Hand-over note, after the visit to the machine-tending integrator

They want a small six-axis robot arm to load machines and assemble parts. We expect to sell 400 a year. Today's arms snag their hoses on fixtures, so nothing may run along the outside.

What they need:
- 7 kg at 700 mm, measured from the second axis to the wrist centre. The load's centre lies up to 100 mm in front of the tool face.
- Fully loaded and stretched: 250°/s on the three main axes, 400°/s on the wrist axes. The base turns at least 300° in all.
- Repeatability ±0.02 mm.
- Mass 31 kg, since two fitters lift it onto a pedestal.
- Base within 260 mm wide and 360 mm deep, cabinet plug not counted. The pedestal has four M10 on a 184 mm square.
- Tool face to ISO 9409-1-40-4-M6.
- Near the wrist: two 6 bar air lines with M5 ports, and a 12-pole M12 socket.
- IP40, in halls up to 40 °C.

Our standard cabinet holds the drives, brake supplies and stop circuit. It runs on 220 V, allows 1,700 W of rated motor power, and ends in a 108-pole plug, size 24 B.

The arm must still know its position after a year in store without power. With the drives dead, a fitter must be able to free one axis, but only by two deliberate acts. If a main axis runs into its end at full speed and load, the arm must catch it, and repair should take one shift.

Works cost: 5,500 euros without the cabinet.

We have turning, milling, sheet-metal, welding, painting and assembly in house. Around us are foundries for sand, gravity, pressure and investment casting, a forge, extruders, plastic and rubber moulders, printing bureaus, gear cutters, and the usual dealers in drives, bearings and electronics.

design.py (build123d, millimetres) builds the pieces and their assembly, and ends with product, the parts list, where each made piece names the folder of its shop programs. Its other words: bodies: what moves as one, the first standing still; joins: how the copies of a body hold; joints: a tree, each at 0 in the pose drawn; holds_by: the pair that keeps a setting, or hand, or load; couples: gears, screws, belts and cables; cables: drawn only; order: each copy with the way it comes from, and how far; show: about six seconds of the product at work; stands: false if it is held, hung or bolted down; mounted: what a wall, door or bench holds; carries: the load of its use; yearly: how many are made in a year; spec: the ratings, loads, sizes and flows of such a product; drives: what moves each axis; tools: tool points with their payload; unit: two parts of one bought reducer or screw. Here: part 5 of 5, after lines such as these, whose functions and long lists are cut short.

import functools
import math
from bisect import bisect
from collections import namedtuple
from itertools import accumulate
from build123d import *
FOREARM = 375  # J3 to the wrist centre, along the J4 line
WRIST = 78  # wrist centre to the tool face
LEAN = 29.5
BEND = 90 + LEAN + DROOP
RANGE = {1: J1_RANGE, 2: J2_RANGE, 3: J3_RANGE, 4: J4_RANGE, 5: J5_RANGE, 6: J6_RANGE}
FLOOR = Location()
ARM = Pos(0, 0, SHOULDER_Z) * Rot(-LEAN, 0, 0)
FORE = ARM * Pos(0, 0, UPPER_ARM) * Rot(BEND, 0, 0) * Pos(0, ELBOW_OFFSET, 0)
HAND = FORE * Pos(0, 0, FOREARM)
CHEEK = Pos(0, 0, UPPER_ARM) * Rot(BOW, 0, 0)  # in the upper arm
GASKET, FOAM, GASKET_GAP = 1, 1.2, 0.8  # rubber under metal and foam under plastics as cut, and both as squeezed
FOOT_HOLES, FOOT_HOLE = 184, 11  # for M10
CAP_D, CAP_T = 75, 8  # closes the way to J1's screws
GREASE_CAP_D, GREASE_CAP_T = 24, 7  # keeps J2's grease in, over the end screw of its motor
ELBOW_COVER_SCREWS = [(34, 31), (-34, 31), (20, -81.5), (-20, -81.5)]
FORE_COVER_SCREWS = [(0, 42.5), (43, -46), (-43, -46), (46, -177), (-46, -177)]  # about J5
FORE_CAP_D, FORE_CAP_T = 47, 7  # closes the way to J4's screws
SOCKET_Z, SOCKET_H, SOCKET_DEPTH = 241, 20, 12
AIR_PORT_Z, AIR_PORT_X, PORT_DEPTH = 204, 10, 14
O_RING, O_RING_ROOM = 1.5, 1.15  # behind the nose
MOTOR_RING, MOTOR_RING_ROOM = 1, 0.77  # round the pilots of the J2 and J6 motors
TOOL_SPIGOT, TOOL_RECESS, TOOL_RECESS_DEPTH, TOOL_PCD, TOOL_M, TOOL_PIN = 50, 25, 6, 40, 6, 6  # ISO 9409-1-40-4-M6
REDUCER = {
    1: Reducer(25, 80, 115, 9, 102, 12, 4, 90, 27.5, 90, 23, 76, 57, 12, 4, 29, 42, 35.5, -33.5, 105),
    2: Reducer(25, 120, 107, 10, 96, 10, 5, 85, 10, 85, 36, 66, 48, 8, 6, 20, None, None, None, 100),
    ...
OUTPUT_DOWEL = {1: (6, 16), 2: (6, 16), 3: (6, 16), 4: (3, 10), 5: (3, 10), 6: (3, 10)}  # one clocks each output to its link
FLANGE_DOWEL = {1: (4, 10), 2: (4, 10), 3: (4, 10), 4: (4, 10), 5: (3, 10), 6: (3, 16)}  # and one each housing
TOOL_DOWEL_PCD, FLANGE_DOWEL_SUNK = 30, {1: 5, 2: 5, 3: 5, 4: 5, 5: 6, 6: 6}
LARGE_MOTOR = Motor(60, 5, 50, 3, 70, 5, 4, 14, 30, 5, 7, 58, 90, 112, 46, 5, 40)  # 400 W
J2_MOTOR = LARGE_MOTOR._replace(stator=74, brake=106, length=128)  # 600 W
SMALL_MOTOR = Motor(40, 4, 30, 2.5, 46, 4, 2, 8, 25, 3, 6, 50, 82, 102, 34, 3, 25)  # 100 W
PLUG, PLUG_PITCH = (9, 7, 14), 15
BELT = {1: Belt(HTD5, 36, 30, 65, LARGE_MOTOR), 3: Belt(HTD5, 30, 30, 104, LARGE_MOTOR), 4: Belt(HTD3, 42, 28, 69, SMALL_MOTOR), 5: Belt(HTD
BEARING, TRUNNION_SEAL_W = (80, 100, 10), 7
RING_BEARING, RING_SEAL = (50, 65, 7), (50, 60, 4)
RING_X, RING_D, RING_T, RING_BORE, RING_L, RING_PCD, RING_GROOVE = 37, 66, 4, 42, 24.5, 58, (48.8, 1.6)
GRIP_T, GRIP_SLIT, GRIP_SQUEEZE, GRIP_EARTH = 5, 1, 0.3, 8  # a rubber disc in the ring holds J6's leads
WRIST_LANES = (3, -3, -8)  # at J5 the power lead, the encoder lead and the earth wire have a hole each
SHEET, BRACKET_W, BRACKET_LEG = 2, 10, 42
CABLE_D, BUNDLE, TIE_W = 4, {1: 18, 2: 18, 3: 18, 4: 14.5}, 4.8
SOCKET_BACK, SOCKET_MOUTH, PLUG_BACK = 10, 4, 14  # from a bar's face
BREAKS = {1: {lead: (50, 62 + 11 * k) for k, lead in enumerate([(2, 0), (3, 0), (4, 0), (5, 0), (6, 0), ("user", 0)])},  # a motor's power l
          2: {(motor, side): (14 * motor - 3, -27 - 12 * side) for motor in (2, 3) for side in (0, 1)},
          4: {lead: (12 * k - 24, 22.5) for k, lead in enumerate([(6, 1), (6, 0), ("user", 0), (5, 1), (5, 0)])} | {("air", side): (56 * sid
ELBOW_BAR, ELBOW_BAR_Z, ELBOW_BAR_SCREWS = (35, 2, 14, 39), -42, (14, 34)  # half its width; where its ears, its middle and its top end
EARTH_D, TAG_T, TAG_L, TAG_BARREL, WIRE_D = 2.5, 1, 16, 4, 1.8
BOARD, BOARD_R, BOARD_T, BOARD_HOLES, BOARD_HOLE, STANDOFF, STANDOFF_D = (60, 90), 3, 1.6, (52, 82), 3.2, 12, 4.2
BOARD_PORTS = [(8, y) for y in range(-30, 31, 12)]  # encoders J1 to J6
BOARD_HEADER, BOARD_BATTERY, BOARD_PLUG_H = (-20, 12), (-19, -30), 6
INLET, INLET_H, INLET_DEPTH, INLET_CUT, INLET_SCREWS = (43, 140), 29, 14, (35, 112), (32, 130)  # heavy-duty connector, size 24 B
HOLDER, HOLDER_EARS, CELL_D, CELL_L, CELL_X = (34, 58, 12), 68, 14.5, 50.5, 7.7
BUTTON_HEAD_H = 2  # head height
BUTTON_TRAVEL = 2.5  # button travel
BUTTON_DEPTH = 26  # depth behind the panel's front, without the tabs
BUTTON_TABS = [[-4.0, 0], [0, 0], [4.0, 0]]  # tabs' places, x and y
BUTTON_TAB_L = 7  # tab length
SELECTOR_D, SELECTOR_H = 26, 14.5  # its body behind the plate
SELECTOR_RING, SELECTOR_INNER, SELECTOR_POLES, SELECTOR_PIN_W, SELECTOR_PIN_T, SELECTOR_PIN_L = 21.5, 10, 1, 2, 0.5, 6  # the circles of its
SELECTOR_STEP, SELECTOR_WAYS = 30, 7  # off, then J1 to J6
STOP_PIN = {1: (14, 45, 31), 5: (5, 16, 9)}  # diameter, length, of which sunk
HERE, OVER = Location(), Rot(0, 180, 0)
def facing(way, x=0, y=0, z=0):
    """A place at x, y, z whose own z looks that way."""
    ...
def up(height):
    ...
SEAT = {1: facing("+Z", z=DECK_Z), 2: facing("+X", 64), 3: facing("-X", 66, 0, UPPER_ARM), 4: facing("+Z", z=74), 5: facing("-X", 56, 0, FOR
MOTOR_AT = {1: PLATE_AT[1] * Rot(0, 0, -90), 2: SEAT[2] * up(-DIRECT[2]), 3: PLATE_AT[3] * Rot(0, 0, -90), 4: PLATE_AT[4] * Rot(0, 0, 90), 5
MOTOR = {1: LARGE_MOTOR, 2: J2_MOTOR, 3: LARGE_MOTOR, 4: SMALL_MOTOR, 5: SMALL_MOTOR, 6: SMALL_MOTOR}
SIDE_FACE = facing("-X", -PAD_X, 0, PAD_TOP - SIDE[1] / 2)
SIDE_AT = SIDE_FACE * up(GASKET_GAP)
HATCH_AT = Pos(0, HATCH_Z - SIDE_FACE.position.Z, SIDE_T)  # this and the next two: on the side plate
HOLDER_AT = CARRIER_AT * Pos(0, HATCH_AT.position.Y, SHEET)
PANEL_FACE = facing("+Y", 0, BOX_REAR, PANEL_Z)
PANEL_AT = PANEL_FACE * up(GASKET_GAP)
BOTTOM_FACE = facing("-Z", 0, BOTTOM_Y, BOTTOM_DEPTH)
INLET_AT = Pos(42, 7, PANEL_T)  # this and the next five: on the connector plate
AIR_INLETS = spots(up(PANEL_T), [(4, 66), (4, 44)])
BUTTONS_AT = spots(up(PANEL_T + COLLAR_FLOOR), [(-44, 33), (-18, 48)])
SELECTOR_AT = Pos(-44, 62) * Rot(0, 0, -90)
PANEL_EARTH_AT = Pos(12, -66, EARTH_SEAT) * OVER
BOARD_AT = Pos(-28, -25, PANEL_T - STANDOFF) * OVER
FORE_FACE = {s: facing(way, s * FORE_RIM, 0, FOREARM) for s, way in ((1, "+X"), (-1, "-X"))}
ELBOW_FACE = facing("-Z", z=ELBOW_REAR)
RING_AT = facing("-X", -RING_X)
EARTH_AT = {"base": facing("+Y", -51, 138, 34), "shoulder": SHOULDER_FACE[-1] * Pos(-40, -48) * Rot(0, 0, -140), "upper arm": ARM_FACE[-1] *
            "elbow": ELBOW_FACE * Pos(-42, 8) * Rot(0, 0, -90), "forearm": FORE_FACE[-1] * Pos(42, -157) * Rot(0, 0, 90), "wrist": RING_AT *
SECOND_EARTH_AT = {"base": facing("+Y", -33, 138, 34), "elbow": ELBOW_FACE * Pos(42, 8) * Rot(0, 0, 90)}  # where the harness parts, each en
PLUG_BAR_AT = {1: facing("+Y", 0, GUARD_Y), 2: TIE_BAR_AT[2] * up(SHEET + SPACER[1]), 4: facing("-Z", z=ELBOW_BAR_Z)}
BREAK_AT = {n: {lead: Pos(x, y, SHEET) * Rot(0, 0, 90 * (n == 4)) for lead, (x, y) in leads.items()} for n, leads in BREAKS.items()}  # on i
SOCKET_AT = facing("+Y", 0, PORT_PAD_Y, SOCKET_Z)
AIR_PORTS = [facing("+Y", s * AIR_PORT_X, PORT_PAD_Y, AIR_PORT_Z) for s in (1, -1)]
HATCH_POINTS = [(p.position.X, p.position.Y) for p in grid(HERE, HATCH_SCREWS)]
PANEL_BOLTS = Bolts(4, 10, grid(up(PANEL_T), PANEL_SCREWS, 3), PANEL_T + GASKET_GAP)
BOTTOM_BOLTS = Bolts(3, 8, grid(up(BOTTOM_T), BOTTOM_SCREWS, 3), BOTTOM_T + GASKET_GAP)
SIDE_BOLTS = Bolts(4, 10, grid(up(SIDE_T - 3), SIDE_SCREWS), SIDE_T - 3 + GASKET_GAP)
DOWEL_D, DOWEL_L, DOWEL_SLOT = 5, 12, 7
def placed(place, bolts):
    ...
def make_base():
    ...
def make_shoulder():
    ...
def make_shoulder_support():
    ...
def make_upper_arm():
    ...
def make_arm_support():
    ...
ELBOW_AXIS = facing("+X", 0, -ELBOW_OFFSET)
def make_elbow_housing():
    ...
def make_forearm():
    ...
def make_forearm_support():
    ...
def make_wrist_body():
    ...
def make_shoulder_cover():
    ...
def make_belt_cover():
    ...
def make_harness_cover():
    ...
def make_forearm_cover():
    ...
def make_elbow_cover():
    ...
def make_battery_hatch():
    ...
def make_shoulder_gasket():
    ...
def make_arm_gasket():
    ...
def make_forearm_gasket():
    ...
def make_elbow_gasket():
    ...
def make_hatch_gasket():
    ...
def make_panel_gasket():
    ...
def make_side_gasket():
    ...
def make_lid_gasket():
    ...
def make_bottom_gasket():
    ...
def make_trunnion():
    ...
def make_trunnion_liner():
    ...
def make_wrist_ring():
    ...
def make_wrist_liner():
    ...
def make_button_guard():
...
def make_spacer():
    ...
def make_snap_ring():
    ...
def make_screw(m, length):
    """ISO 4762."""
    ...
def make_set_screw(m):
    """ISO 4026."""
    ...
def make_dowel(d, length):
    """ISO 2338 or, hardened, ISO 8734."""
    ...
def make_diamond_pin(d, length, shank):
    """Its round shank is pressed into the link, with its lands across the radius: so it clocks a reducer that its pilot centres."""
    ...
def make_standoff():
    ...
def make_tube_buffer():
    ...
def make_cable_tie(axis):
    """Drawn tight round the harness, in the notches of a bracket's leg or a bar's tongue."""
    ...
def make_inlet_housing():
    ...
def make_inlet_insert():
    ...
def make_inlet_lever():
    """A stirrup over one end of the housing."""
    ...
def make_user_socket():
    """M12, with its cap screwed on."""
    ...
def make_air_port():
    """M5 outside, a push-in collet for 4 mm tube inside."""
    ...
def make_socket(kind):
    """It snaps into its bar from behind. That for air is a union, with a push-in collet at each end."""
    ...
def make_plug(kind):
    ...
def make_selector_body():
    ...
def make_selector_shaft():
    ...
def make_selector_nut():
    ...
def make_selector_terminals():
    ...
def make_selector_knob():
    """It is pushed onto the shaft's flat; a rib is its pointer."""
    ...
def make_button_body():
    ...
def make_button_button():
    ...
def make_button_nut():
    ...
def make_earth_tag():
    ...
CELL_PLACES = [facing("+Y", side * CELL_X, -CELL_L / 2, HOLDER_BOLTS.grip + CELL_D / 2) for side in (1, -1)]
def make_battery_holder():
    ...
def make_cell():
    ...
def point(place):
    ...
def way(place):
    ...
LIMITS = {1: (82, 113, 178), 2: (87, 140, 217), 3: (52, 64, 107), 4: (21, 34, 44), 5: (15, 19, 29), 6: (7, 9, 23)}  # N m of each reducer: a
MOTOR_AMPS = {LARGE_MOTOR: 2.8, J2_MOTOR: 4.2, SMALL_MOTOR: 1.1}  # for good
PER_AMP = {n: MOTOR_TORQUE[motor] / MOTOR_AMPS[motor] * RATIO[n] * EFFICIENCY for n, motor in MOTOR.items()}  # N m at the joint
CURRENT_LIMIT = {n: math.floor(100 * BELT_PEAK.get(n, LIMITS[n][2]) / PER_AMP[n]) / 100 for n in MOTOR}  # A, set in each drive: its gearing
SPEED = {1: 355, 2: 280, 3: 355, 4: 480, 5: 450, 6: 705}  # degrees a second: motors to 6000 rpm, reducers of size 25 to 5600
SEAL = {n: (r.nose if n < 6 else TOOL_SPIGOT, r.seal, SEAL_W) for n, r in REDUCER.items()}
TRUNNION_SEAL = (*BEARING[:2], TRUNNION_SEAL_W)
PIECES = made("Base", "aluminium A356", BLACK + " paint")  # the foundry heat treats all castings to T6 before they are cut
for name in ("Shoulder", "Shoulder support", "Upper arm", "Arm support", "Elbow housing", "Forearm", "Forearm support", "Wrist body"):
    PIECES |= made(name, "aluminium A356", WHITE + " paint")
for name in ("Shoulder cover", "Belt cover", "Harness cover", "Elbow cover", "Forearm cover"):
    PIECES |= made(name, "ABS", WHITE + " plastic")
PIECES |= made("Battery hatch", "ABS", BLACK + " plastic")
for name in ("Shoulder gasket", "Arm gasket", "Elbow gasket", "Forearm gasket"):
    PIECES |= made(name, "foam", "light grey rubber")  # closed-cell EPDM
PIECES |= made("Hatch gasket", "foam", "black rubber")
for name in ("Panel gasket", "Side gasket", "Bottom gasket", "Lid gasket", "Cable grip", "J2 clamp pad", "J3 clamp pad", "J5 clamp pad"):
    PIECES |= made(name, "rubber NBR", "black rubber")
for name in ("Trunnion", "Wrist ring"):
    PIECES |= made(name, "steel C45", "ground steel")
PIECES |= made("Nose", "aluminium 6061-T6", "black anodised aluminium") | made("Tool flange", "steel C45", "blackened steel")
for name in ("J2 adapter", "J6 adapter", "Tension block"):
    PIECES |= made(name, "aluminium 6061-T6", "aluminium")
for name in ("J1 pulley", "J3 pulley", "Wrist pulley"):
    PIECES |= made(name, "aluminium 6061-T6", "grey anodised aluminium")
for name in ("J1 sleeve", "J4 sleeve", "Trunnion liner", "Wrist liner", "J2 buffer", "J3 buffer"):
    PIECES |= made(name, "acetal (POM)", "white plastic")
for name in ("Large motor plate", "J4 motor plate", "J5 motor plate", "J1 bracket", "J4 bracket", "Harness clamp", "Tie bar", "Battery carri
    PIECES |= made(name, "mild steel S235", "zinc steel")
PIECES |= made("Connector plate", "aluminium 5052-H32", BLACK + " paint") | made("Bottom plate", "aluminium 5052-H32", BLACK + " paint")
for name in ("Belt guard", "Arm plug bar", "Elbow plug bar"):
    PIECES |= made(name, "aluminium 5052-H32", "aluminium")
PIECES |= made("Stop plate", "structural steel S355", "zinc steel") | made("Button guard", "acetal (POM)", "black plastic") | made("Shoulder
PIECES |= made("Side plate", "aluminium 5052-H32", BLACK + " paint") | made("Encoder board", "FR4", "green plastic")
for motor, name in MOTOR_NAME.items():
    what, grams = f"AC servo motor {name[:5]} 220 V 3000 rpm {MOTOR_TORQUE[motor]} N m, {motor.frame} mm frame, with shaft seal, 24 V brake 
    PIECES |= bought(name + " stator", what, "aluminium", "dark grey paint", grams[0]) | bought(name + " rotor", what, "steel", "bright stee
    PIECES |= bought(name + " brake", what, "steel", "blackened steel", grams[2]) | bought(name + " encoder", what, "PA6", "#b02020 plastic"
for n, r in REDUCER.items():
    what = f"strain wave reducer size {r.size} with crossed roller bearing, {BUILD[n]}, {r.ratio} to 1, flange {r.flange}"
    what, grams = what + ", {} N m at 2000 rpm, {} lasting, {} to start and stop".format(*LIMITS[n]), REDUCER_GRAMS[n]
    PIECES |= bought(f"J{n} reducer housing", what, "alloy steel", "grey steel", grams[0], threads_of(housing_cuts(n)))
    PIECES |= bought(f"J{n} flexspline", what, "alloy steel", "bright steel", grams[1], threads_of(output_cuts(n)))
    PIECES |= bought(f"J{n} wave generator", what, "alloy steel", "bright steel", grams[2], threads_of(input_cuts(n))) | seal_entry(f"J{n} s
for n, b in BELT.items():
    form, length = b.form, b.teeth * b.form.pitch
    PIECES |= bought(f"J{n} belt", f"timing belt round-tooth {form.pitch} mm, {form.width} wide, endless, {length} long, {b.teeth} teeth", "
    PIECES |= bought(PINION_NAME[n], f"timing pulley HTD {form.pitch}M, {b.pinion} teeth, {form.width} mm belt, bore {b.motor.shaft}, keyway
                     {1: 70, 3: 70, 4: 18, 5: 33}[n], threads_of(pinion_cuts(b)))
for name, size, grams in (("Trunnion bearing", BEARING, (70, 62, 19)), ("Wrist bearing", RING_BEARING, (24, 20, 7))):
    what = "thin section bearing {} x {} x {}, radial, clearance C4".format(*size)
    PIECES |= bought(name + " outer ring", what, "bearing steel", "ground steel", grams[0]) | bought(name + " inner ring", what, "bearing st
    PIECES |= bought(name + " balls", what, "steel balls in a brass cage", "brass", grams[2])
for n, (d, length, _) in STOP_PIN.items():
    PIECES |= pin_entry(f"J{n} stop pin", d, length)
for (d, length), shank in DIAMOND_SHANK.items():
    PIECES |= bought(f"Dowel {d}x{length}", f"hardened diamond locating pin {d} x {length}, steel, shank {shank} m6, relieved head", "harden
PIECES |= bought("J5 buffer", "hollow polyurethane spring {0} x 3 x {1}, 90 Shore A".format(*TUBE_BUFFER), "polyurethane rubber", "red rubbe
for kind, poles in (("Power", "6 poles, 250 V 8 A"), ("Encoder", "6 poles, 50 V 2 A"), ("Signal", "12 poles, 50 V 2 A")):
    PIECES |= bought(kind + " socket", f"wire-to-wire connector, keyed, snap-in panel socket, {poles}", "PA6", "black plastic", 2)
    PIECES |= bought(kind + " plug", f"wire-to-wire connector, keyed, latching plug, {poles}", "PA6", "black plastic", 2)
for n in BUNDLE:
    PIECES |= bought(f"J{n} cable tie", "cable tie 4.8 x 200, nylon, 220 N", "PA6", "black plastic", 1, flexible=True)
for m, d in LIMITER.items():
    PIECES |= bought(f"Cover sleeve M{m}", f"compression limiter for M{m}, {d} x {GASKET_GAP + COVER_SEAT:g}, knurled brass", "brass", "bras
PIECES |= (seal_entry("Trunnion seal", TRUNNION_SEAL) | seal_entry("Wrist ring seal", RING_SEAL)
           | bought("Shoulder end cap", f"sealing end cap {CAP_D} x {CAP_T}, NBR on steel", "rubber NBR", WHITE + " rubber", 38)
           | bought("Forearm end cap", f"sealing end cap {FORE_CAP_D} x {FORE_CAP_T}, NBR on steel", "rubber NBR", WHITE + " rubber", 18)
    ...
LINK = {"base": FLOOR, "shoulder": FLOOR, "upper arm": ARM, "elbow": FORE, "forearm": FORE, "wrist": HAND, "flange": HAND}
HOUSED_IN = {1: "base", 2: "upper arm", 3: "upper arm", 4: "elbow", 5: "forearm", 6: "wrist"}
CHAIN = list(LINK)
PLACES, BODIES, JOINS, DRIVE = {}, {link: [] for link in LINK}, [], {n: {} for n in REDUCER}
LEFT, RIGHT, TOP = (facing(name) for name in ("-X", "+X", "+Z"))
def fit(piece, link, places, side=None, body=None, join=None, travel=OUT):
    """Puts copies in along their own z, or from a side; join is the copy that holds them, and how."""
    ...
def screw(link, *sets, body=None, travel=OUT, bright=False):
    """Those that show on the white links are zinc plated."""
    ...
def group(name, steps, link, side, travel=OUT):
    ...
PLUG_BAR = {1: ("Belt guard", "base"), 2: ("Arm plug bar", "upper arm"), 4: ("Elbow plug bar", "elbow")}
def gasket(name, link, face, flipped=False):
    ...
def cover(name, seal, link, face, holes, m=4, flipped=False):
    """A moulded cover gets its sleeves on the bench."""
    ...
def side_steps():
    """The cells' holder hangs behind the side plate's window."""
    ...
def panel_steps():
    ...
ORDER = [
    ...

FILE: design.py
    *cover("Elbow cover", "Elbow gasket", "elbow", ELBOW_FACE, ELBOW_COVER_SCREWS),
    *[step for side in (1, -1) for step in cover("Forearm cover", "Forearm gasket", "forearm", FORE_FACE[side], FORE_COVER_SCREWS, 3)],

    gasket("Panel gasket", "base", PANEL_FACE), *group("connector plate", panel_steps(), "base", PANEL_AT), *screw("base", placed(PANEL_AT, PANEL_BOLTS)),
    gasket("Bottom gasket", "base", BOTTOM_FACE), fit("Bottom plate", "base", [BOTTOM_FACE * up(GASKET_GAP)]), *screw("base", placed(BOTTOM_FACE * up(GASKET_GAP), BOTTOM_BOLTS)),
    gasket("Side gasket", "base", SIDE_FACE), *group("side plate", side_steps(), "base", SIDE_AT), *screw("base", placed(SIDE_AT, SIDE_BOLTS)),
    fit("Lithium cell", "base", [SIDE_AT * HOLDER_AT * place for place in CELL_PLACES], SIDE_AT, join=("Battery holder-1", "snap")),
    *cover("Battery hatch", "Hatch gasket", "base", SIDE_AT * HATCH_AT, HATCH_POINTS),
]

# ---------------------------------------------------------------- harness
# Supply: all from the controller's cabinet, through the 24 B inlet. The cabinet holds the 16 A breaker, the six drives, the fused brake outputs and the
# two-channel stop circuit, which takes the torque off the drives and lets the brakes close.
#   Motor rail, 220 V three-phase from drives 1 to 6, on contacts of 8 A or more: J1 and J3 take 2.8 A and J4 to J6 1.1 A on 0.34 mm2 cores, and J2 4.2 A on 0.5 mm2.
#   Each drive stops at its CURRENT_LIMIT, where its reducer (at J4 its belt) has its peak torque: J1 5.10 A, J2 4.97 A, J3 2.94 A, J4 1.94 A, J5 1.55 A, J6 1.97 A.
#   Brake rail, 24 V from brake outputs 1 to 6: J1 to J3 take 0.32 A, J4 to J6 0.26 A. Each brake's pair lies in its motor's power cable, with the earth core.
#   With the drives off, two guarded buttons in series on the connector plate give 24 V to the selector beside them, and that through a diode to one brake (0.32 A);
#   both must be held, so it takes two separate acts to let go one axis. The 24 V come from the cabinet or, if that is dead, from a release battery plugged into the inlet.
#   Encoder rail, 5 V 0.6 A and six RS-485 pairs from the drives' encoder inputs: one grey cable to the encoder board and its 1.1 A fuse, and a blue one from there to each encoder.
#   Their screens have pins of their own, and meet the frame at the board's screws.
#   Backup rail, 3.6 V 0.2 mA from two lithium cells, each through a fuse and a diode of its own and then a resistor: it keeps the encoders' turn counts.
#   User lines, 24 V 1.5 A from the controller's inputs and outputs to the socket on the forearm; two air tubes at 6 bar to the ports beside it.
#   Earth: green wires of 1.5 mm2 from the inlet to screws of their own in connector plate and base, from the base to shoulder and upper arm, and on to elbow, forearm and wrist.
# Inside the arm a lead has no jacket: it is a greased bunch of fine-stranded ETFE cores, which slide on each other as it twists, drawn as one round cable
# The harness is held on both sides of J1 to J5; under each clamp and tie its leads are free of grease and bound with self-fusing tape.
# It has three lengths: the inlet's tails, which lie behind the belt guard in loops by which the plate comes off; the main length, from the guard to the plug bars in upper arm and elbow;
# and the forearm's, from the elbow's bar on. The motors of J2 and J3 have pigtails. Unplugged at the guard and the board, or in the elbow, it frees an end over which J1's or J4's belt slips off.
LEADS = [(6, 0), (6, 1), ("air", 0), ("air", 1), ("user", 0), (5, 0), (5, 1), (4, 0), (4, 1), (3, 0), (3, 1), (2, 0), (2, 1), ("earth", 0), ("earth", 1)]  # power is 0 and encoder 1; the longest lie innermost
FLAT = [(CABLE_D * column, CABLE_D * row / 2) for column, row in [(0, 1), (0, -1), (1, 1), (1, -1), (-1, 1), (-1, -1), (2, 1), (-2, 1), (-2, -1), (-3, -1), (3, 1), (-3, 1), (2, -1), (3.2, -1.4), (2.8, -0.5)]]
ROUND = [(CABLE_D * r * math.cos(math.radians(a)), CABLE_D * r * math.sin(math.radians(a)))
         for r, a in [(1, 90), (1, 270), (1, 30), (1, 330), (1, 150), (1, 210), (0, 0), *[(math.sqrt(3), a) for a in (120, 240, 0, 300, 180, 60)], (1.83, 270), (1.83, 90)]]
SLIM = ROUND[:-1] + [((BUNDLE[4] - EARTH_D) / 2, 0)]
ALONG_Y = (0, 1, 0)
TRUNK = {  # corners of the bundle: link, frame, point, how the cables lie, and the way its width points on the leg before
    "under J1": ("base", FLOOR, (0, 0, 82), ROUND, ALONG_Y),
    "over J1": ("shoulder", FLOOR, (0, 0, 244), ROUND, ALONG_Y),
    "cheek": ("shoulder", FLOOR, (-93, 0, 262), FLAT, ALONG_Y),
    "pocket": ("shoulder", FLOOR, (-93, 0, 305), FLAT, ALONG_Y),
    "before J2's clamp": ("shoulder", FLOOR, (-96, 0, 322), FLAT, ALONG_Y),
    "after J2's clamp": ("shoulder", FLOOR, (-96, 0, 341), FLAT, ALONG_Y),
    "J2's hub": ("shoulder", FLOOR, (-107.5, 0, 362), FLAT, ALONG_Y),
    "J2's slack": ("shoulder", FLOOR, (-107.5, -27, 394), FLAT, ALONG_Y),
    "into J2": ("upper arm", ARM, (-107.5, 0, 27.5), FLAT, ALONG_Y),
    "out of J2": ("upper arm", ARM, (-70, 0, 27.5), FLAT, ALONG_Y),
    "drum": ("upper arm", ARM, (-53, 0, 48), FLAT, ALONG_Y),
    "before J2's tie": ("upper arm", ARM * tie_at(2), (0, 0, 18), ROUND, (0, -1, 0)),
    "after J2's tie": ("upper arm", ARM * tie_at(2), (0, 0, -34), ROUND, (0, -1, 0)),
    "arm": ("upper arm", ARM * CHEEK, (-98, 6, -145), FLAT, ALONG_Y),
    "arm's earth": ("upper arm", ARM * CHEEK, (-98, 6, -115), FLAT, ALONG_Y),
    "after J3's clamp": ("upper arm", ARM * CHEEK, (-98, 6, -81), FLAT, ALONG_Y),
    "J3's hub": ("upper arm", ARM * CHEEK, (-109.5, 6, -60), FLAT, ALONG_Y),
    "into J3": ("upper arm", ARM * CHEEK, (-109.5, 0, 0), FLAT, ALONG_Y),
    "before J3's tie": ("elbow", FORE * tie_at(3), (0, 0, 16), ROUND, ALONG_Y),
    "after J3's tie": ("elbow", FORE * tie_at(3), (0, 0, -17), ROUND, ALONG_Y),
    "elbow": ("elbow", FORE, (-25, -28, -48), SLIM, ALONG_Y),
    "under J4": ("elbow", FORE, (0, 0, -48), SLIM, (-1, 1, 0)),
    "into J4": ("elbow", FORE, (0, 0, 12), SLIM, (-1, 1, 0)),
    "over J4": ("forearm", FORE, (0, 0, 122), SLIM, (-1, 1, 0)),
    "before J4's tie": ("forearm", FORE * tie_at(4), (0, 0, -20), SLIM, (-1, -1, 0)),
    "after J4's tie": ("forearm", FORE * tie_at(4), (0, 0, 21), SLIM, (-1, -1, 0)),
}
WRIST_RUN = [(-55, 27, 232), (-55, 27, 270), (-55, 0, 294), (-55, 0, 321)]  # in the forearm: past the J5 motor and through J5's clamp
WRIST_LOOP_X = -67  # midway between liner and cover, where the bows give J5 its slack
WRIST_BOW = [(32, 339, 348), (-32, 339, 344), (-37, 335, 340)]  # how far out, and from where to where; the two leads bow opposite ways, and the earth wire round the outside
BASE_LOOP_Y, BOX_LOOP_Z = -60, 176  # how far the loops in the base reach, forward and up


def at(link, x, y, z):
    return link, (LINK[link] * Pos(x, y, z)).position


def out_of(link, place, *lengths):
    """Points on the way out of a plug."""
    return [(link, (LINK[link] * place * up(length)).position) for length in lengths]


def in_trunk(k, first, last):
    """The corners of one cable in the bundle."""
    middles = [(frame * Pos(*p)).position for _, frame, p, _, _ in TRUNK.values()]
    legs, corners = [Vector(0, 0, 1), *((b - a).normalized() for a, b in zip(middles, middles[1:]))], []
    for (link, frame, _, slots, across), middle, before, after in zip(TRUNK.values(), middles, legs, legs[1:] + legs[-1:]):
        thick = before.cross((frame * Pos(*across)).position - frame.position).normalized()
        shift = thick.cross(before) * slots[k][0] + thick * slots[k][1]
        corners.append((link, middle + shift - before * (shift.dot(before + after) / before.dot(before + after))))
    return corners[list(TRUNK).index(first):list(TRUNK).index(last) + 1]


def cable(corners, finish, d=CABLE_D):
    """Straight runs, and bends of a little over three diameters."""
    legs = [(b[1] - a[1]).normalized() for a, b in zip(corners, corners[1:])]
    through = [(*corners[0], legs[0])]
    for (link, corner), before, after in zip(corners[1:], legs, legs[1:]):
        reach = 3.15 * d * math.tan(math.radians(before.get_angle(after)) / 2)
        through += [(link, corner - before * reach, before), (link, corner + after * reach, after)] if reach > 0.5 else [(link, corner, (before + after).normalized())]
    through.append((*corners[-1], legs[-1]))
    return {"d": d, "finish": finish, "through": [[link, [round(v, 2) for v in p], [round(v, 4) for v in heading]] for link, p, heading in through]}


def from_inlet(x, y, run=20):
    return out_of("base", PANEL_AT * INLET_AT * Pos(x, y) * OVER, INLET_DEPTH, INLET_DEPTH + run)


def from_board(spot, run=15):
    return out_of("base", PANEL_AT * BOARD_AT * Pos(*spot), BOARD_T + BOARD_PLUG_H, BOARD_T + BOARD_PLUG_H + run)


def to_motor(n, side, run=15):
    return out_of(HOUSED_IN[n], MOTOR_AT[n] * plug_places(MOTOR[n])[side], PLUG[1] + run, PLUG[1])


def at_bar(n, lead, plug, run=13):
    """On the way out of a plug, or out of its socket's back."""
    place, end = PLUG_BAR_AT[n] * BREAK_AT[n][lead], PLUG_BACK if plug else SOCKET_BACK
    return out_of(PLUG_BAR[n][1], place if plug else place * OVER, end, end + run)


def to_tag(link, run, place=None):
    return out_of(link, (place or EARTH_AT[link]) * facing("+Y", 0, TAG_L, TAG_BARREL / 2), run, 0)


def to_wrist(k, grip):
    """From the forearm's tie through a hole of J5's clamp to one of the cable grip."""
    run = [at("forearm", x, WRIST_LANES[k] + middle, z) for x, middle, z in WRIST_RUN]
    x, (out, start, near), far = WRIST_LOOP_X, WRIST_BOW[k], FOREARM + (grip[1] if k < 2 else 5)
    return [*run, at("forearm", x, WRIST_LANES[k], start), at("forearm", x, out, near), at("forearm", x, out, far), *out_of("wrist", RING_AT * Pos(*grip), -x - RING_X)]


def box_loop(start, end, x):
    """Up in the connector box and down again, from one corner to another."""
    (_, a), (_, b) = start[-1], end[0]
    return [*start, at("base", x, a.Y, BOX_LOOP_Z), at("base", b.X, b.Y, BOX_LOOP_Z), *end]


def cell_lead(pole):
    """Minus lies in the middle."""
    place, z = SIDE_AT * HOLDER_AT * Pos(2 * pole - 13, HOLDER[1] / 2), 108 + 2 * pole
    head = [corner for x, y, height in ((0, 0, 7), (0, 12, 7), (-16, 12, 7), (-16, 12, -22)) for corner in out_of("base", place * Pos(x, y + 2 * pole * bool(y)), height)]
    return cable(head + [at("base", -62, BASE_LOOP_Y / 2, z), at("base", 56, BASE_LOOP_Y / 2, z), at("base", 56, 124, z)] + from_board((BOARD_BATTERY[0], BOARD_BATTERY[1] + 2 * pole), 22)[::-1],
                 "red rubber" if pole else "black rubber", WIRE_D)


def from_button(k, side):
    return out_of("base", PANEL_AT * BUTTONS_AT[k] * Pos(*BUTTON_TABS[1 + side]) * OVER, BUTTON_DEPTH + BUTTON_TAB_L, BUTTON_DEPTH + BUTTON_TAB_L + 8)


def from_selector(lug, circle, run):
    place = PANEL_AT * SELECTOR_AT * Rot(0, 0, (lug + 0.5) * SELECTOR_STEP) * Pos(circle / 2, 0) * OVER
    return out_of("base", place, SELECTOR_H + SELECTOR_PIN_L, SELECTOR_H + SELECTOR_PIN_L + run)


def level(lead):
    """Of its loop in the base."""
    what, side = lead
    return {"air": 5 + side, "user": 5, "earth": 6}.get(what) or what - 2


def colour(lead):
    what, side = lead
    return {"air": "clear", "user": "grey rubber", "earth": "green rubber"}.get(what, "blue rubber" if side else "orange rubber")


def inlet_tail(lead):
    """Up in the connector box and down again to its plug on the guard."""
    k, start, end = level(lead), from_inlet(0, 8 * level(lead) - 48, 13), at_bar(1, lead, True)[::-1]
    return cable([*start, at("base", -14 - k, 141, BOX_LOOP_Z - 4 * k + 8), at("base", 2 * k - 72, 143, BOX_LOOP_Z - 4 * k + 8), *end], colour(lead))


def main_lead(k):
    """From the guard or the connector plate past the J1 motor and back, and up the bundle as far as it goes."""
    what, side = lead = LEADS[k]
    trunk = in_trunk(k, "under J1", {2: "after J2's tie", 3: "after J2's tie", 4: "elbow", "earth": ("after J2's clamp", "arm's earth")[side]}.get(what, "after J3's tie"))
    x, y, z = trunk[0][1].X, trunk[0][1].Y, 28 + 6 * level(lead)
    if what == "air":
        head = [*out_of("base", PANEL_AT * AIR_INLETS[side] * OVER, PORT_DEPTH, PORT_DEPTH + 17), at("base", 44 + 4 * side, 126, 100 + 5 * side)]
    elif what == "earth":
        head = [*to_tag("base", 14 + 4 * side, SECOND_EARTH_AT["base"])[::-1], at("base", -34.5, 118, z + 4 * side)]
    else:
        head = from_board(BOARD_PORTS[what - 1]) if side else at_bar(1, lead, False)
    if what == "earth":
        tail = to_tag("upper arm", 6) if side else to_tag("shoulder", 12)
    elif what == 4:
        tail = [at("elbow", 4 * side - 2, -10.8, -48), *to_motor(4, side, 12.8)]
    elif what in (2, 3):
        tail = at_bar(2, lead, True, 13 + 4 * (what - 2))[::-1]
        tail = [*out_of("upper arm", PLUG_BAR_AT[2] * Pos(-4, BREAKS[2][lead][1]), SHEET + PLUG_BACK + 13 + 4 * (what - 2)), *tail]
    else:
        tail = at_bar(4, lead, False, 34)[::-1]
        tail = [at("elbow", -20, 22, 6)] * (BREAKS[4][lead][0] < 0) + tail
    lane = head[-1][1].X
    loop = [at("base", lane, 40 if lead in BREAKS[1] else 70, z), at("base", lane, BASE_LOOP_Y, z), at("base", x, BASE_LOOP_Y, z), at("base", x, y, z)]
    return cable([*head, *loop, *trunk, *tail], colour(lead), EARTH_D if what == "earth" else CABLE_D)


def pigtail(lead):
    """From its socket under the J3 motor's end to its own motor."""
    what, side = lead
    way_down = [at("upper arm", -22, BREAKS[2][lead][0] + 4 * side, 96), *[at("upper arm", 8, 28 + 5 * side, 82)] * (what == 3)]
    return cable([*at_bar(2, lead, False), *way_down, *to_motor(what, side, 20)], colour(lead))


def forearm_lead(k):
    """From the elbow's plug bar through J4."""
    what, side = lead = LEADS[k]
    if what == "air":
        tail = out_of("forearm", AIR_PORTS[side] * OVER, PORT_DEPTH + 15, PORT_DEPTH)
    elif what == "user":
        tail = out_of("forearm", SOCKET_AT * OVER, SOCKET_DEPTH + 15, SOCKET_DEPTH)
    else:
        tail = to_motor(5, side, 17) if what == 5 else to_wrist(side, (0, PLUG_PITCH * (0.5 - side))) + to_motor(6, side)[1:]
    through = in_trunk(k, "into J4", "after J4's tie")
    return cable([*at_bar(4, lead, True), behind(through), *through, *tail], colour(lead))


def behind(through):
    """The corner on the way to J4's sleeve, from which a lead runs straight into it."""
    x, y, _ = (FORE.inverse() * Pos(through[0][1])).position
    return at("elbow", x, y, ELBOW_BAR_Z - SHEET - PLUG_BACK - 13)


def earth_wire(*corners):
    return cable([corner for run in corners for corner in run], "green rubber", EARTH_D)


BESIDE, LAST = LEADS.index((2, 1)), len(LEADS) - 1  # the earth wire's place in the bundle through J3, and through J4
THROUGH_J4 = in_trunk(LAST, "into J4", "after J4's tie")
CABLES = [
    *[inlet_tail(lead) for lead in BREAKS[1]],
    *[main_lead(k) for k in range(len(LEADS))],
    *[pigtail(lead) for lead in BREAKS[2]],
    *[forearm_lead(LEADS.index(lead)) for lead in BREAKS[4]],
    cable(box_loop(from_inlet(-8, -10), to_motor(1, 0, 18), -34), "orange rubber"),
    cable(box_loop(from_board(BOARD_PORTS[0]), to_motor(1, 1, 14), 30), "blue rubber"),
    cable(from_inlet(-8, 30, 28) + from_board(BOARD_HEADER, 22)[::-1], "grey rubber", 6),
    earth_wire(from_inlet(-12, 8, 12), [at("base", -16, 142, 76)], to_tag("base", 10, PANEL_AT * PANEL_EARTH_AT)),
    earth_wire(box_loop(from_inlet(9, -45, 18), [at("base", -70, 140, 90), *to_tag("base", 12)], -30)),
    earth_wire(to_tag("upper arm", 6)[::-1], in_trunk(BESIDE, "arm's earth", "elbow"), [at("elbow", -14, -12, -70)], to_tag("elbow", 10, SECOND_EARTH_AT["elbow"])),
    earth_wire(to_tag("elbow", 10)[::-1], [behind(THROUGH_J4)], THROUGH_J4, to_tag("forearm", 14)),
    earth_wire(to_tag("forearm", 14)[::-1], to_wrist(2, (GRIP_EARTH, 0)), to_tag("wrist", GRIP_EARTH + EARTH_AT["wrist"].position.Y - TAG_L)),
    *[cell_lead(pole) for pole in (-1, 0, 1)],
    cable(from_inlet(-8, 42, 30) + from_button(1, 1)[::-1], "red rubber", WIRE_D),
    cable(from_button(1, -1) + from_button(0, 1)[::-1], "red rubber", WIRE_D),
    cable(from_button(0, -1) + from_selector(0, SELECTOR_INNER, 15)[::-1], "red rubber", WIRE_D),
    cable(from_selector(5, SELECTOR_RING, 16) + from_inlet(-8, 50, 27)[::-1], "red rubber"),  # six cores, one to each brake's diode
]

if __name__ == "__main__":
    assembly = Compound(children=[
        PLACES["Base"][0] * make_base(),  # Base-1
        PLACES["Shoulder"][0] * make_shoulder(),  # Shoulder-1
        PLACES["Shoulder support"][0] * make_shoulder_support(),  # Shoulder support-1
        PLACES["Upper arm"][0] * make_upper_arm(),  # Upper arm-1
        PLACES["Arm support"][0] * make_arm_support(),  # Arm support-1
        PLACES["Elbow housing"][0] * make_elbow_housing(),  # Elbow housing-1
        PLACES["Forearm"][0] * make_forearm(),  # Forearm-1
        PLACES["Forearm support"][0] * make_forearm_support(),  # Forearm support-1
        PLACES["Wrist body"][0] * make_wrist_body(),  # Wrist body-1
        *[place * piece for piece in [make_shoulder_cover()] for place in PLACES["Shoulder cover"]],  # Shoulder cover
        PLACES["Belt cover"][0] * make_belt_cover(),  # Belt cover-1
        PLACES["Harness cover"][0] * make_harness_cover(),  # Harness cover-1
        PLACES["Elbow cover"][0] * make_elbow_cover(),  # Elbow cover-1
        *[place * piece for piece in [make_forearm_cover()] for place in PLACES["Forearm cover"]],  # Forearm cover
        PLACES["Battery hatch"][0] * make_battery_hatch(),  # Battery hatch-1
        *[place * piece for piece in [make_shoulder_gasket()] for place in PLACES["Shoulder gasket"]],  # Shoulder gasket
        *[place * piece for piece in [make_arm_gasket()] for place in PLACES["Arm gasket"]],  # Arm gasket
        PLACES["Elbow gasket"][0] * make_elbow_gasket(),  # Elbow gasket-1
        *[place * piece for piece in [make_forearm_gasket()] for place in PLACES["Forearm gasket"]],  # Forearm gasket
        PLACES["Hatch gasket"][0] * make_hatch_gasket(),  # Hatch gasket-1
        PLACES["Panel gasket"][0] * make_panel_gasket(),  # Panel gasket-1
        PLACES["Side gasket"][0] * make_side_gasket(),  # Side gasket-1
        PLACES["Cable grip"][0] * make_cable_grip(),  # Cable grip-1
        PLACES["Bottom gasket"][0] * make_bottom_gasket(),  # Bottom gasket-1
        *[place * piece for piece in [make_trunnion()] for place in PLACES["Trunnion"]],  # Trunnion
        *[place * piece for piece in [make_trunnion_liner()] for place in PLACES["Trunnion liner"]],  # Trunnion liner
        PLACES["Wrist ring"][0] * make_wrist_ring(),  # Wrist ring-1
        PLACES["Nose"][0] * make_nose(),  # Nose-1
        PLACES["Tool flange"][0] * make_tool_flange(),  # Tool flange-1
        PLACES["J2 adapter"][0] * make_j2_adapter(),  # J2 adapter-1
        PLACES["J6 adapter"][0] * make_j6_adapter(),  # J6 adapter-1
        PLACES["J1 pulley"][0] * make_j1_pulley(),  # J1 pulley-1
        PLACES["J3 pulley"][0] * make_j3_pulley(),  # J3 pulley-1
        *[place * piece for piece in [make_wrist_pulley()] for place in PLACES["Wrist pulley"]],  # Wrist pulley
        PLACES["Tension block"][0] * make_tension_block(),  # Tension block-1
        PLACES["J1 sleeve"][0] * make_j1_sleeve(),  # J1 sleeve-1
        PLACES["J4 sleeve"][0] * make_j4_sleeve(),  # J4 sleeve-1
        *[place * piece for piece in [make_large_motor_plate()] for place in PLACES["Large motor plate"]],  # Large motor plate
        PLACES["J4 motor plate"][0] * make_j4_motor_plate(),  # J4 motor plate-1
        PLACES["J5 motor plate"][0] * make_j5_motor_plate(),  # J5 motor plate-1
        PLACES["J1 bracket"][0] * make_j1_bracket(),  # J1 bracket-1
        PLACES["J4 bracket"][0] * make_j4_bracket(),  # J4 bracket-1
        *[place * piece for piece in [make_harness_clamp()] for place in PLACES["Harness clamp"]],  # Harness clamp
        *[place * piece for piece in [make_tie_bar()] for place in PLACES["Tie bar"]],  # Tie bar
        PLACES["Battery carrier"][0] * make_battery_carrier(),  # Battery carrier-1
        PLACES["Side plate"][0] * make_side_plate(),  # Side plate-1
        PLACES["Connector plate"][0] * make_connector_plate(),  # Connector plate-1
        PLACES["Bottom plate"][0] * make_bottom_plate(),  # Bottom plate-1
        PLACES["Encoder board"][0] * make_encoder_board(),  # Encoder board-1
        PLACES["Wrist liner"][0] * make_wrist_liner(),  # Wrist liner-1
        *[place * piece for piece in [make_button_guard()] for place in PLACES["Button guard"]],  # Button guard
        PLACES["Belt guard"][0] * make_belt_guard(),  # Belt guard-1
        PLACES["Arm plug bar"][0] * make_arm_plug_bar(),  # Arm plug bar-1
        PLACES["Elbow plug bar"][0] * make_elbow_plug_bar(),  # Elbow plug bar-1
        PLACES["Stop plate"][0] * make_stop_plate(),  # Stop plate-1
        PLACES["Shoulder lid"][0] * make_shoulder_lid(),  # Shoulder lid-1
        PLACES["Lid gasket"][0] * make_lid_gasket(),  # Lid gasket-1
        PLACES["J2 clamp pad"][0] * make_clamp_pad(2),  # J2 clamp pad-1
        PLACES["J3 clamp pad"][0] * make_clamp_pad(3),  # J3 clamp pad-1
        PLACES["J5 clamp pad"][0] * make_clamp_pad(5),  # J5 clamp pad-1
        *[place * piece for piece in [make_buffer(2)] for place in PLACES["J2 buffer"]],  # J2 buffer
        *[place * piece for piece in [make_buffer(3)] for place in PLACES["J3 buffer"]],  # J3 buffer
        *[place * piece for piece in [make_motor_stator(LARGE_MOTOR)] for place in PLACES["400 W motor stator"]],  # 400 W motor stator
        *[place * piece for piece in [make_motor_rotor(LARGE_MOTOR)] for place in PLACES["400 W motor rotor"]],  # 400 W motor rotor
        *[place * piece for piece in [make_motor_brake(LARGE_MOTOR)] for place in PLACES["400 W motor brake"]],  # 400 W motor brake
        *[place * piece for piece in [make_motor_encoder(LARGE_MOTOR)] for place in PLACES["400 W motor encoder"]],  # 400 W motor encoder
        *[place * piece for piece in [make_motor_plug()] for place in PLACES["400 W motor plug"]],  # 400 W motor plug
        PLACES["600 W motor stator"][0] * make_motor_stator(J2_MOTOR),  # 600 W motor stator-1
        PLACES["600 W motor rotor"][0] * make_motor_rotor(J2_MOTOR),  # 600 W motor rotor-1
        PLACES["600 W motor brake"][0] * make_motor_brake(J2_MOTOR),  # 600 W motor brake-1
        PLACES["600 W motor encoder"][0] * make_motor_encoder(J2_MOTOR),  # 600 W motor encoder-1
        *[place * piece for piece in [make_motor_plug()] for place in PLACES["600 W motor plug"]],  # 600 W motor plug
        *[place * piece for piece in [make_motor_stator(SMALL_MOTOR)] for place in PLACES["100 W motor stator"]],  # 100 W motor stator
        *[place * piece for piece in [make_motor_rotor(SMALL_MOTOR)] for place in PLACES["100 W motor rotor"]],  # 100 W motor rotor
        *[place * piece for piece in [make_motor_brake(SMALL_MOTOR)] for place in PLACES["100 W motor brake"]],  # 100 W motor brake
        *[place * piece for piece in [make_motor_encoder(SMALL_MOTOR)] for place in PLACES["100 W motor encoder"]],  # 100 W motor encoder
        *[place * piece for piece in [make_motor_plug()] for place in PLACES["100 W motor plug"]],  # 100 W motor plug
        PLACES["J1 reducer housing"][0] * make_reducer_housing(1),  # J1 reducer housing-1
        PLACES["J1 flexspline"][0] * make_reducer_output(1),  # J1 flexspline-1
        PLACES["J1 wave generator"][0] * make_wave_generator(1),  # J1 wave generator-1
        PLACES["J1 seal"][0] * make_seal(*SEAL[1]),  # J1 seal-1
        PLACES["J2 reducer housing"][0] * make_reducer_housing(2),  # J2 reducer housing-1
        PLACES["J2 flexspline"][0] * make_reducer_output(2),  # J2 flexspline-1
        PLACES["J2 wave generator"][0] * make_wave_generator(2),  # J2 wave generator-1
        PLACES["J2 seal"][0] * make_seal(*SEAL[2]),  # J2 seal-1
        PLACES["J3 reducer housing"][0] * make_reducer_housing(3),  # J3 reducer housing-1
        PLACES["J3 flexspline"][0] * make_reducer_output(3),  # J3 flexspline-1
        PLACES["J3 wave generator"][0] * make_wave_generator(3),  # J3 wave generator-1
        PLACES["J3 seal"][0] * make_seal(*SEAL[3]),  # J3 seal-1
        PLACES["J4 reducer housing"][0] * make_reducer_housing(4),  # J4 reducer housing-1
        PLACES["J4 flexspline"][0] * make_reducer_output(4),  # J4 flexspline-1
        PLACES["J4 wave generator"][0] * make_wave_generator(4),  # J4 wave generator-1
        PLACES["J4 seal"][0] * make_seal(*SEAL[4]),  # J4 seal-1
        PLACES["J5 reducer housing"][0] * make_reducer_housing(5),  # J5 reducer housing-1
        PLACES["J5 flexspline"][0] * make_reducer_output(5),  # J5 flexspline-1
        PLACES["J5 wave generator"][0] * make_wave_generator(5),  # J5 wave generator-1
        PLACES["J5 seal"][0] * make_seal(*SEAL[5]),  # J5 seal-1
        PLACES["J6 reducer housing"][0] * make_reducer_housing(6),  # J6 reducer housing-1
        PLACES["J6 flexspline"][0] * make_reducer_output(6),  # J6 flexspline-1
        PLACES["J6 wave generator"][0] * make_wave_generator(6),  # J6 wave generator-1
        PLACES["J6 seal"][0] * make_seal(*SEAL[6]),  # J6 seal-1
        PLACES["J1 belt"][0] * make_belt(BELT[1]),  # J1 belt-1
        *[place * piece for piece in [make_motor_pulley(BELT[1])] for place in PLACES["400 W motor pulley"]],  # 400 W motor pulley
        PLACES["J3 belt"][0] * make_belt(BELT[3]),  # J3 belt-1
        PLACES["J4 belt"][0] * make_belt(BELT[4]),  # J4 belt-1
        PLACES["100 W motor pulley"][0] * make_motor_pulley(BELT[4]),  # 100 W motor pulley-1
        PLACES["J5 belt"][0] * make_belt(BELT[5]),  # J5 belt-1
        PLACES["J5 motor pulley"][0] * make_motor_pulley(BELT[5]),  # J5 motor pulley-1
        *[place * piece for piece in [make_bearing_ring(BEARING, True)] for place in PLACES["Trunnion bearing outer ring"]],  # Trunnion bearing outer ring
        *[place * piece for piece in [make_bearing_ring(BEARING, False)] for place in PLACES["Trunnion bearing inner ring"]],  # Trunnion bearing inner ring
        *[place * piece for piece in [make_bearing_balls(BEARING)] for place in PLACES["Trunnion bearing balls"]],  # Trunnion bearing balls
        PLACES["Wrist bearing outer ring"][0] * make_bearing_ring(RING_BEARING, True),  # Wrist bearing outer ring-1
        PLACES["Wrist bearing inner ring"][0] * make_bearing_ring(RING_BEARING, False),  # Wrist bearing inner ring-1
        PLACES["Wrist bearing balls"][0] * make_bearing_balls(RING_BEARING),  # Wrist bearing balls-1
        *[place * piece for piece in [make_seal(*TRUNNION_SEAL)] for place in PLACES["Trunnion seal"]],  # Trunnion seal
        PLACES["Wrist ring seal"][0] * make_seal(*RING_SEAL),  # Wrist ring seal-1
        PLACES["Shoulder end cap"][0] * make_end_cap(CAP_D, CAP_T),  # Shoulder end cap-1
        PLACES["Forearm end cap"][0] * make_end_cap(FORE_CAP_D, FORE_CAP_T),  # Forearm end cap-1
        PLACES["Grease cap"][0] * make_end_cap(GREASE_CAP_D, GREASE_CAP_T),  # Grease cap-1
        PLACES["Snap ring"][0] * make_snap_ring(),  # Snap ring-1
        *[place * piece for piece in [make_tube_buffer()] for place in PLACES["J5 buffer"]],  # J5 buffer
        PLACES["J1 cable tie"][0] * make_cable_tie(1),  # J1 cable tie-1
        PLACES["J2 cable tie"][0] * make_cable_tie(2),  # J2 cable tie-1
        PLACES["J3 cable tie"][0] * make_cable_tie(3),  # J3 cable tie-1
        *[place * piece for piece in [make_cable_tie(4)] for place in PLACES["J4 cable tie"]],  # J4 cable tie
        PLACES["Inlet housing"][0] * make_inlet_housing(),  # Inlet housing-1
        PLACES["Inlet insert"][0] * make_inlet_insert(),  # Inlet insert-1
        *[place * piece for piece in [make_inlet_lever()] for place in PLACES["Inlet lever"]],  # Inlet lever
        PLACES["User socket"][0] * make_user_socket(),  # User socket-1
        *[place * piece for piece in [make_air_port()] for place in PLACES["Air port"]],  # Air port
        *[place * piece for piece in [make_earth_tag()] for place in PLACES["Earth tag"]],  # Earth tag
        *[place * piece for piece in [make_lock_washer()] for place in PLACES["Earth washer"]],  # Earth washer
        *[place * piece for piece in [make_button_body()] for place in PLACES["Brake button body"]],  # Brake button body
        *[place * piece for piece in [make_button_button()] for place in PLACES["Brake button"]],  # Brake button
        *[place * piece for piece in [make_button_nut()] for place in PLACES["Brake button nut"]],  # Brake button nut
        PLACES["Selector body"][0] * make_selector_body(),  # Selector body-1
        PLACES["Selector shaft"][0] * make_selector_shaft(),  # Selector shaft-1
        PLACES["Selector terminals"][0] * make_selector_terminals(),  # Selector terminals-1
        PLACES["Selector nut"][0] * make_selector_nut(),  # Selector nut-1
        PLACES["Selector knob"][0] * make_selector_knob(),  # Selector knob-1
        *[place * piece for piece in [make_socket("Power")] for place in PLACES["Power socket"]],  # Power socket
        *[place * piece for piece in [make_plug("Power")] for place in PLACES["Power plug"]],  # Power plug

        *[place * piece for piece in [make_socket("Encoder")] for place in PLACES["Encoder socket"]],  # Encoder socket
        *[place * piece for piece in [make_plug("Encoder")] for place in PLACES["Encoder plug"]],  # Encoder plug
        *[place * piece for piece in [make_socket("Signal")] for place in PLACES["Signal socket"]],  # Signal socket
        *[place * piece for piece in [make_plug("Signal")] for place in PLACES["Signal plug"]],  # Signal plug
        *[place * piece for piece in [make_socket("Air")] for place in PLACES["Air union"]],  # Air union
        *[place * piece for piece in [make_spacer()] for place in PLACES["Spacer"]],  # Spacer
        *[place * piece for piece in [make_washer()] for place in PLACES["Washer M5"]],  # Washer M5
        *[place * piece for piece in [make_limiter(3)] for place in PLACES["Cover sleeve M3"]],  # Cover sleeve M3
        *[place * piece for piece in [make_limiter(4)] for place in PLACES["Cover sleeve M4"]],  # Cover sleeve M4
        PLACES["Battery holder"][0] * make_battery_holder(),  # Battery holder-1
        *[place * piece for piece in [make_cell()] for place in PLACES["Lithium cell"]],  # Lithium cell
        PLACES["Nose O-ring"][0] * make_o_ring(REDUCER[6].flange, O_RING),  # Nose O-ring-1
        *[place * piece for piece in [make_standoff()] for place in PLACES["Standoff"]],  # Standoff
        *[place * piece for piece in [make_dowel(DOWEL_D, DOWEL_L)] for place in PLACES["Support dowel"]],  # Support dowel
        *[place * piece for piece in [make_diamond_pin(*OUTPUT_DOWEL[4], OUTPUT_DOWEL[4][1] / 2)] for place in PLACES["Dowel 3x10"]],  # Dowel 3x10
        PLACES["Dowel 3x16"][0] * make_diamond_pin(*FLANGE_DOWEL[6], FLANGE_DOWEL_SUNK[6]),  # Dowel 3x16-1
        *[place * piece for piece in [make_diamond_pin(*FLANGE_DOWEL[1], FLANGE_DOWEL_SUNK[1])] for place in PLACES["Dowel 4x10"]],  # Dowel 4x10
        *[place * piece for piece in [make_diamond_pin(*OUTPUT_DOWEL[1], OUTPUT_DOWEL[1][1] / 2)] for place in PLACES["Dowel 6x16"]],  # Dowel 6x16
        PLACES["J2 O-ring"][0] * make_o_ring(J2_MOTOR.pilot, MOTOR_RING),  # J2 O-ring-1
        PLACES["J6 O-ring"][0] * make_o_ring(SMALL_MOTOR.pilot, MOTOR_RING),  # J6 O-ring-1
        PLACES["J1 stop pin"][0] * make_dowel(*STOP_PIN[1][:2]),  # J1 stop pin-1
        PLACES["J5 stop pin"][0] * make_dowel(*STOP_PIN[5][:2]),  # J5 stop pin-1
        *[place * piece for piece in [make_set_screw(4)] for place in PLACES["Set screw M4"]],  # Set screw M4
        *[place * piece for piece in [make_set_screw(5)] for place in PLACES["Set screw M5"]],  # Set screw M5
        *[place * piece for piece in [make_screw(3, 10)] for place in PLACES["Plated screw M3x10"]],  # Plated screw M3x10
        *[place * piece for piece in [make_screw(4, 10)] for place in PLACES["Plated screw M4x10"]],  # Plated screw M4x10
        *[place * piece for piece in [make_screw(4, 14)] for place in PLACES["Plated screw M4x14"]],  # Plated screw M4x14
        *[place * piece for piece in [make_screw(6, 20)] for place in PLACES["Plated screw M6x20"]],  # Plated screw M6x20
        *[place * piece for piece in [make_screw(3, 6)] for place in PLACES["Screw M3x6"]],  # Screw M3x6
        *[place * piece for piece in [make_screw(3, 8)] for place in PLACES["Screw M3x8"]],  # Screw M3x8
        *[place * piece for piece in [make_screw(3, 10)] for place in PLACES["Screw M3x10"]],  # Screw M3x10
        *[place * piece for piece in [make_screw(3, 12)] for place in PLACES["Screw M3x12"]],  # Screw M3x12
        *[place * piece for piece in [make_screw(3, 14)] for place in PLACES["Screw M3x14"]],  # Screw M3x14
        *[place * piece for piece in [make_screw(3, 16)] for place in PLACES["Screw M3x16"]],  # Screw M3x16
        *[place * piece for piece in [make_screw(4, 6)] for place in PLACES["Screw M4x6"]],  # Screw M4x6
        *[place * piece for piece in [make_screw(4, 8)] for place in PLACES["Screw M4x8"]],  # Screw M4x8
        *[place * piece for piece in [make_screw(4, 10)] for place in PLACES["Screw M4x10"]],  # Screw M4x10
        *[place * piece for piece in [make_screw(4, 12)] for place in PLACES["Screw M4x12"]],  # Screw M4x12
        *[place * piece for piece in [make_screw(4, 14)] for place in PLACES["Screw M4x14"]],  # Screw M4x14
        *[place * piece for piece in [make_screw(4, 16)] for place in PLACES["Screw M4x16"]],  # Screw M4x16
        *[place * piece for piece in [make_screw(4, 20)] for place in PLACES["Screw M4x20"]],  # Screw M4x20
        *[place * piece for piece in [make_screw(4, 25)] for place in PLACES["Screw M4x25"]],  # Screw M4x25
        *[place * piece for piece in [make_screw(4, 30)] for place in PLACES["Screw M4x30"]],  # Screw M4x30
        PLACES["Screw M5x10"][0] * make_screw(5, 10),  # Screw M5x10-1
        *[place * piece for piece in [make_screw(5, 12)] for place in PLACES["Screw M5x12"]],  # Screw M5x12
        *[place * piece for piece in [make_screw(5, 16)] for place in PLACES["Screw M5x16"]],  # Screw M5x16
        *[place * piece for piece in [make_screw(5, 20)] for place in PLACES["Screw M5x20"]],  # Screw M5x20
        *[place * piece for piece in [make_screw(6, 16)] for place in PLACES["Screw M6x16"]],  # Screw M6x16
    ])

POSE = {1: 0, 2: -LEAN, 3: BEND, 4: 0, 5: 0, 6: 0}
AXIS = {1: TOP, 2: ARM * RIGHT, 3: FORE * ELBOW_AXIS, 4: FORE, 5: HAND * RIGHT, 6: HAND}


def hinge(name, on, moves, place, along, limits=None):
    return {"name": name, "type": "hinge", "on": on, "moves": moves, "at": point(place), "axis": way(along), **({"range": limits} if limits else {})}


def geared(n):
    return f"J{n} input" if n in BELT else f"J{n} rotor"


def drive(n):
    """Rated is what the motor gives for good through its gearing, or what the reducer bears as a lasting load, whichever is less; peak is what the drive's current limit lets through."""
    rated = min(math.floor(MOTOR_AMPS[MOTOR[n]] * PER_AMP[n]), LIMITS[n][1])
    return {"joint": f"J{n}", "by": [DRIVE[n]["stator"], DRIVE[n]["rotor"]], "rated": rated, "peak": round(CURRENT_LIMIT[n] * PER_AMP[n]), "speed": SPEED[n], "brake": True}


product = {
    "name": "Six-axis robot arm, 7 kg, 700 mm",
    "yearly": 400,
    "pieces": PIECES,
    "bodies": BODIES,
    "joins": JOINS,
    "joints": [hinge(f"J{n}", CHAIN[n - 1], CHAIN[n], AXIS[n], AXIS[n], [limit - POSE[n] for limit in RANGE[n]]) for n in AXIS]
    + [hinge(f"J{n} input", HOUSED_IN[n], f"J{n} input", LINK[HOUSED_IN[n]] * SEAT[n], AXIS[n]) for n in BELT]
    + [hinge(f"J{n} rotor", HOUSED_IN[n], f"J{n} rotor", LINK[HOUSED_IN[n]] * MOTOR_AT[n], AXIS[n]) for n in AXIS]
    + [*({"name": name, "type": "slide", "on": "base", "moves": name, "at": point(PANEL_AT * place * up(BUTTON_HEAD_H)), "axis": way(PANEL_AT * OVER), "range": [0, BUTTON_TRAVEL]}
         for name, place in zip(("brake button", "second brake button"), BUTTONS_AT)),
       hinge("brake selector", "base", "brake selector", PANEL_AT * SELECTOR_AT, PANEL_AT * OVER, [0, SELECTOR_STEP * (SELECTOR_WAYS - 1)]) | {"holds_by": ["Selector body-1", "Selector shaft-1"]}],
    "couples": [{"follows": geared(n), "drive": f"J{n}", "ratio": r.ratio * (1 if n == 2 else -1), "between": [f"J{n} wave generator-1", f"J{n} flexspline-1"], "unit": True} for n, r in REDUCER.items()]
    + [{"follows": f"J{n} rotor", "drive": f"J{n} input", "between": [DRIVE[n]["pinion"], DRIVE[n]["wheel"]], "belt": f"J{n} belt-1"} for n in BELT],
    "drives": [drive(n) for n in AXIS],
    "tools": [{"on": "Tool flange-1", "at": point(HAND * up(WRIST)), "payload_kg": 7}],
    "carries": [{"on": ["Tool flange-1"], "newtons": 69}],
    "cables": CABLES,
    "order": ORDER,
    "show": [
        {"move": {"J1": -60, "J2": 55, "J3": -35, "J5": 60}, "seconds": 1.2},
        {"move": {"J2": 75, "J3": -38, "J5": 43, "J6": 90}, "seconds": 0.7},
        {"move": {"J1": 0, "J2": 25, "J3": -60, "J4": 180, "J5": -70, "J6": -90}, "seconds": 1.3},
        {"move": {"J1": 115, "J2": 55, "J3": -35, "J4": 0, "J5": 60, "J6": 270}, "seconds": 1.4},
        {"move": {"J2": 75, "J3": -38, "J5": 43}, "seconds": 0.6},
        {"move": {f"J{n}": 0 for n in AXIS}, "seconds": 1.4},
    ],
    "stands": False,
    "mounted": ["Base-1"],
    "spec": {"grams": 31000, "volts": 220, "watts": 1700, "ip": 40, "mates": [["Tool flange-1", f"PCD {TOOL_PCD}"], ["Base-1", f"holes {FOOT_HOLES}"]]},
}
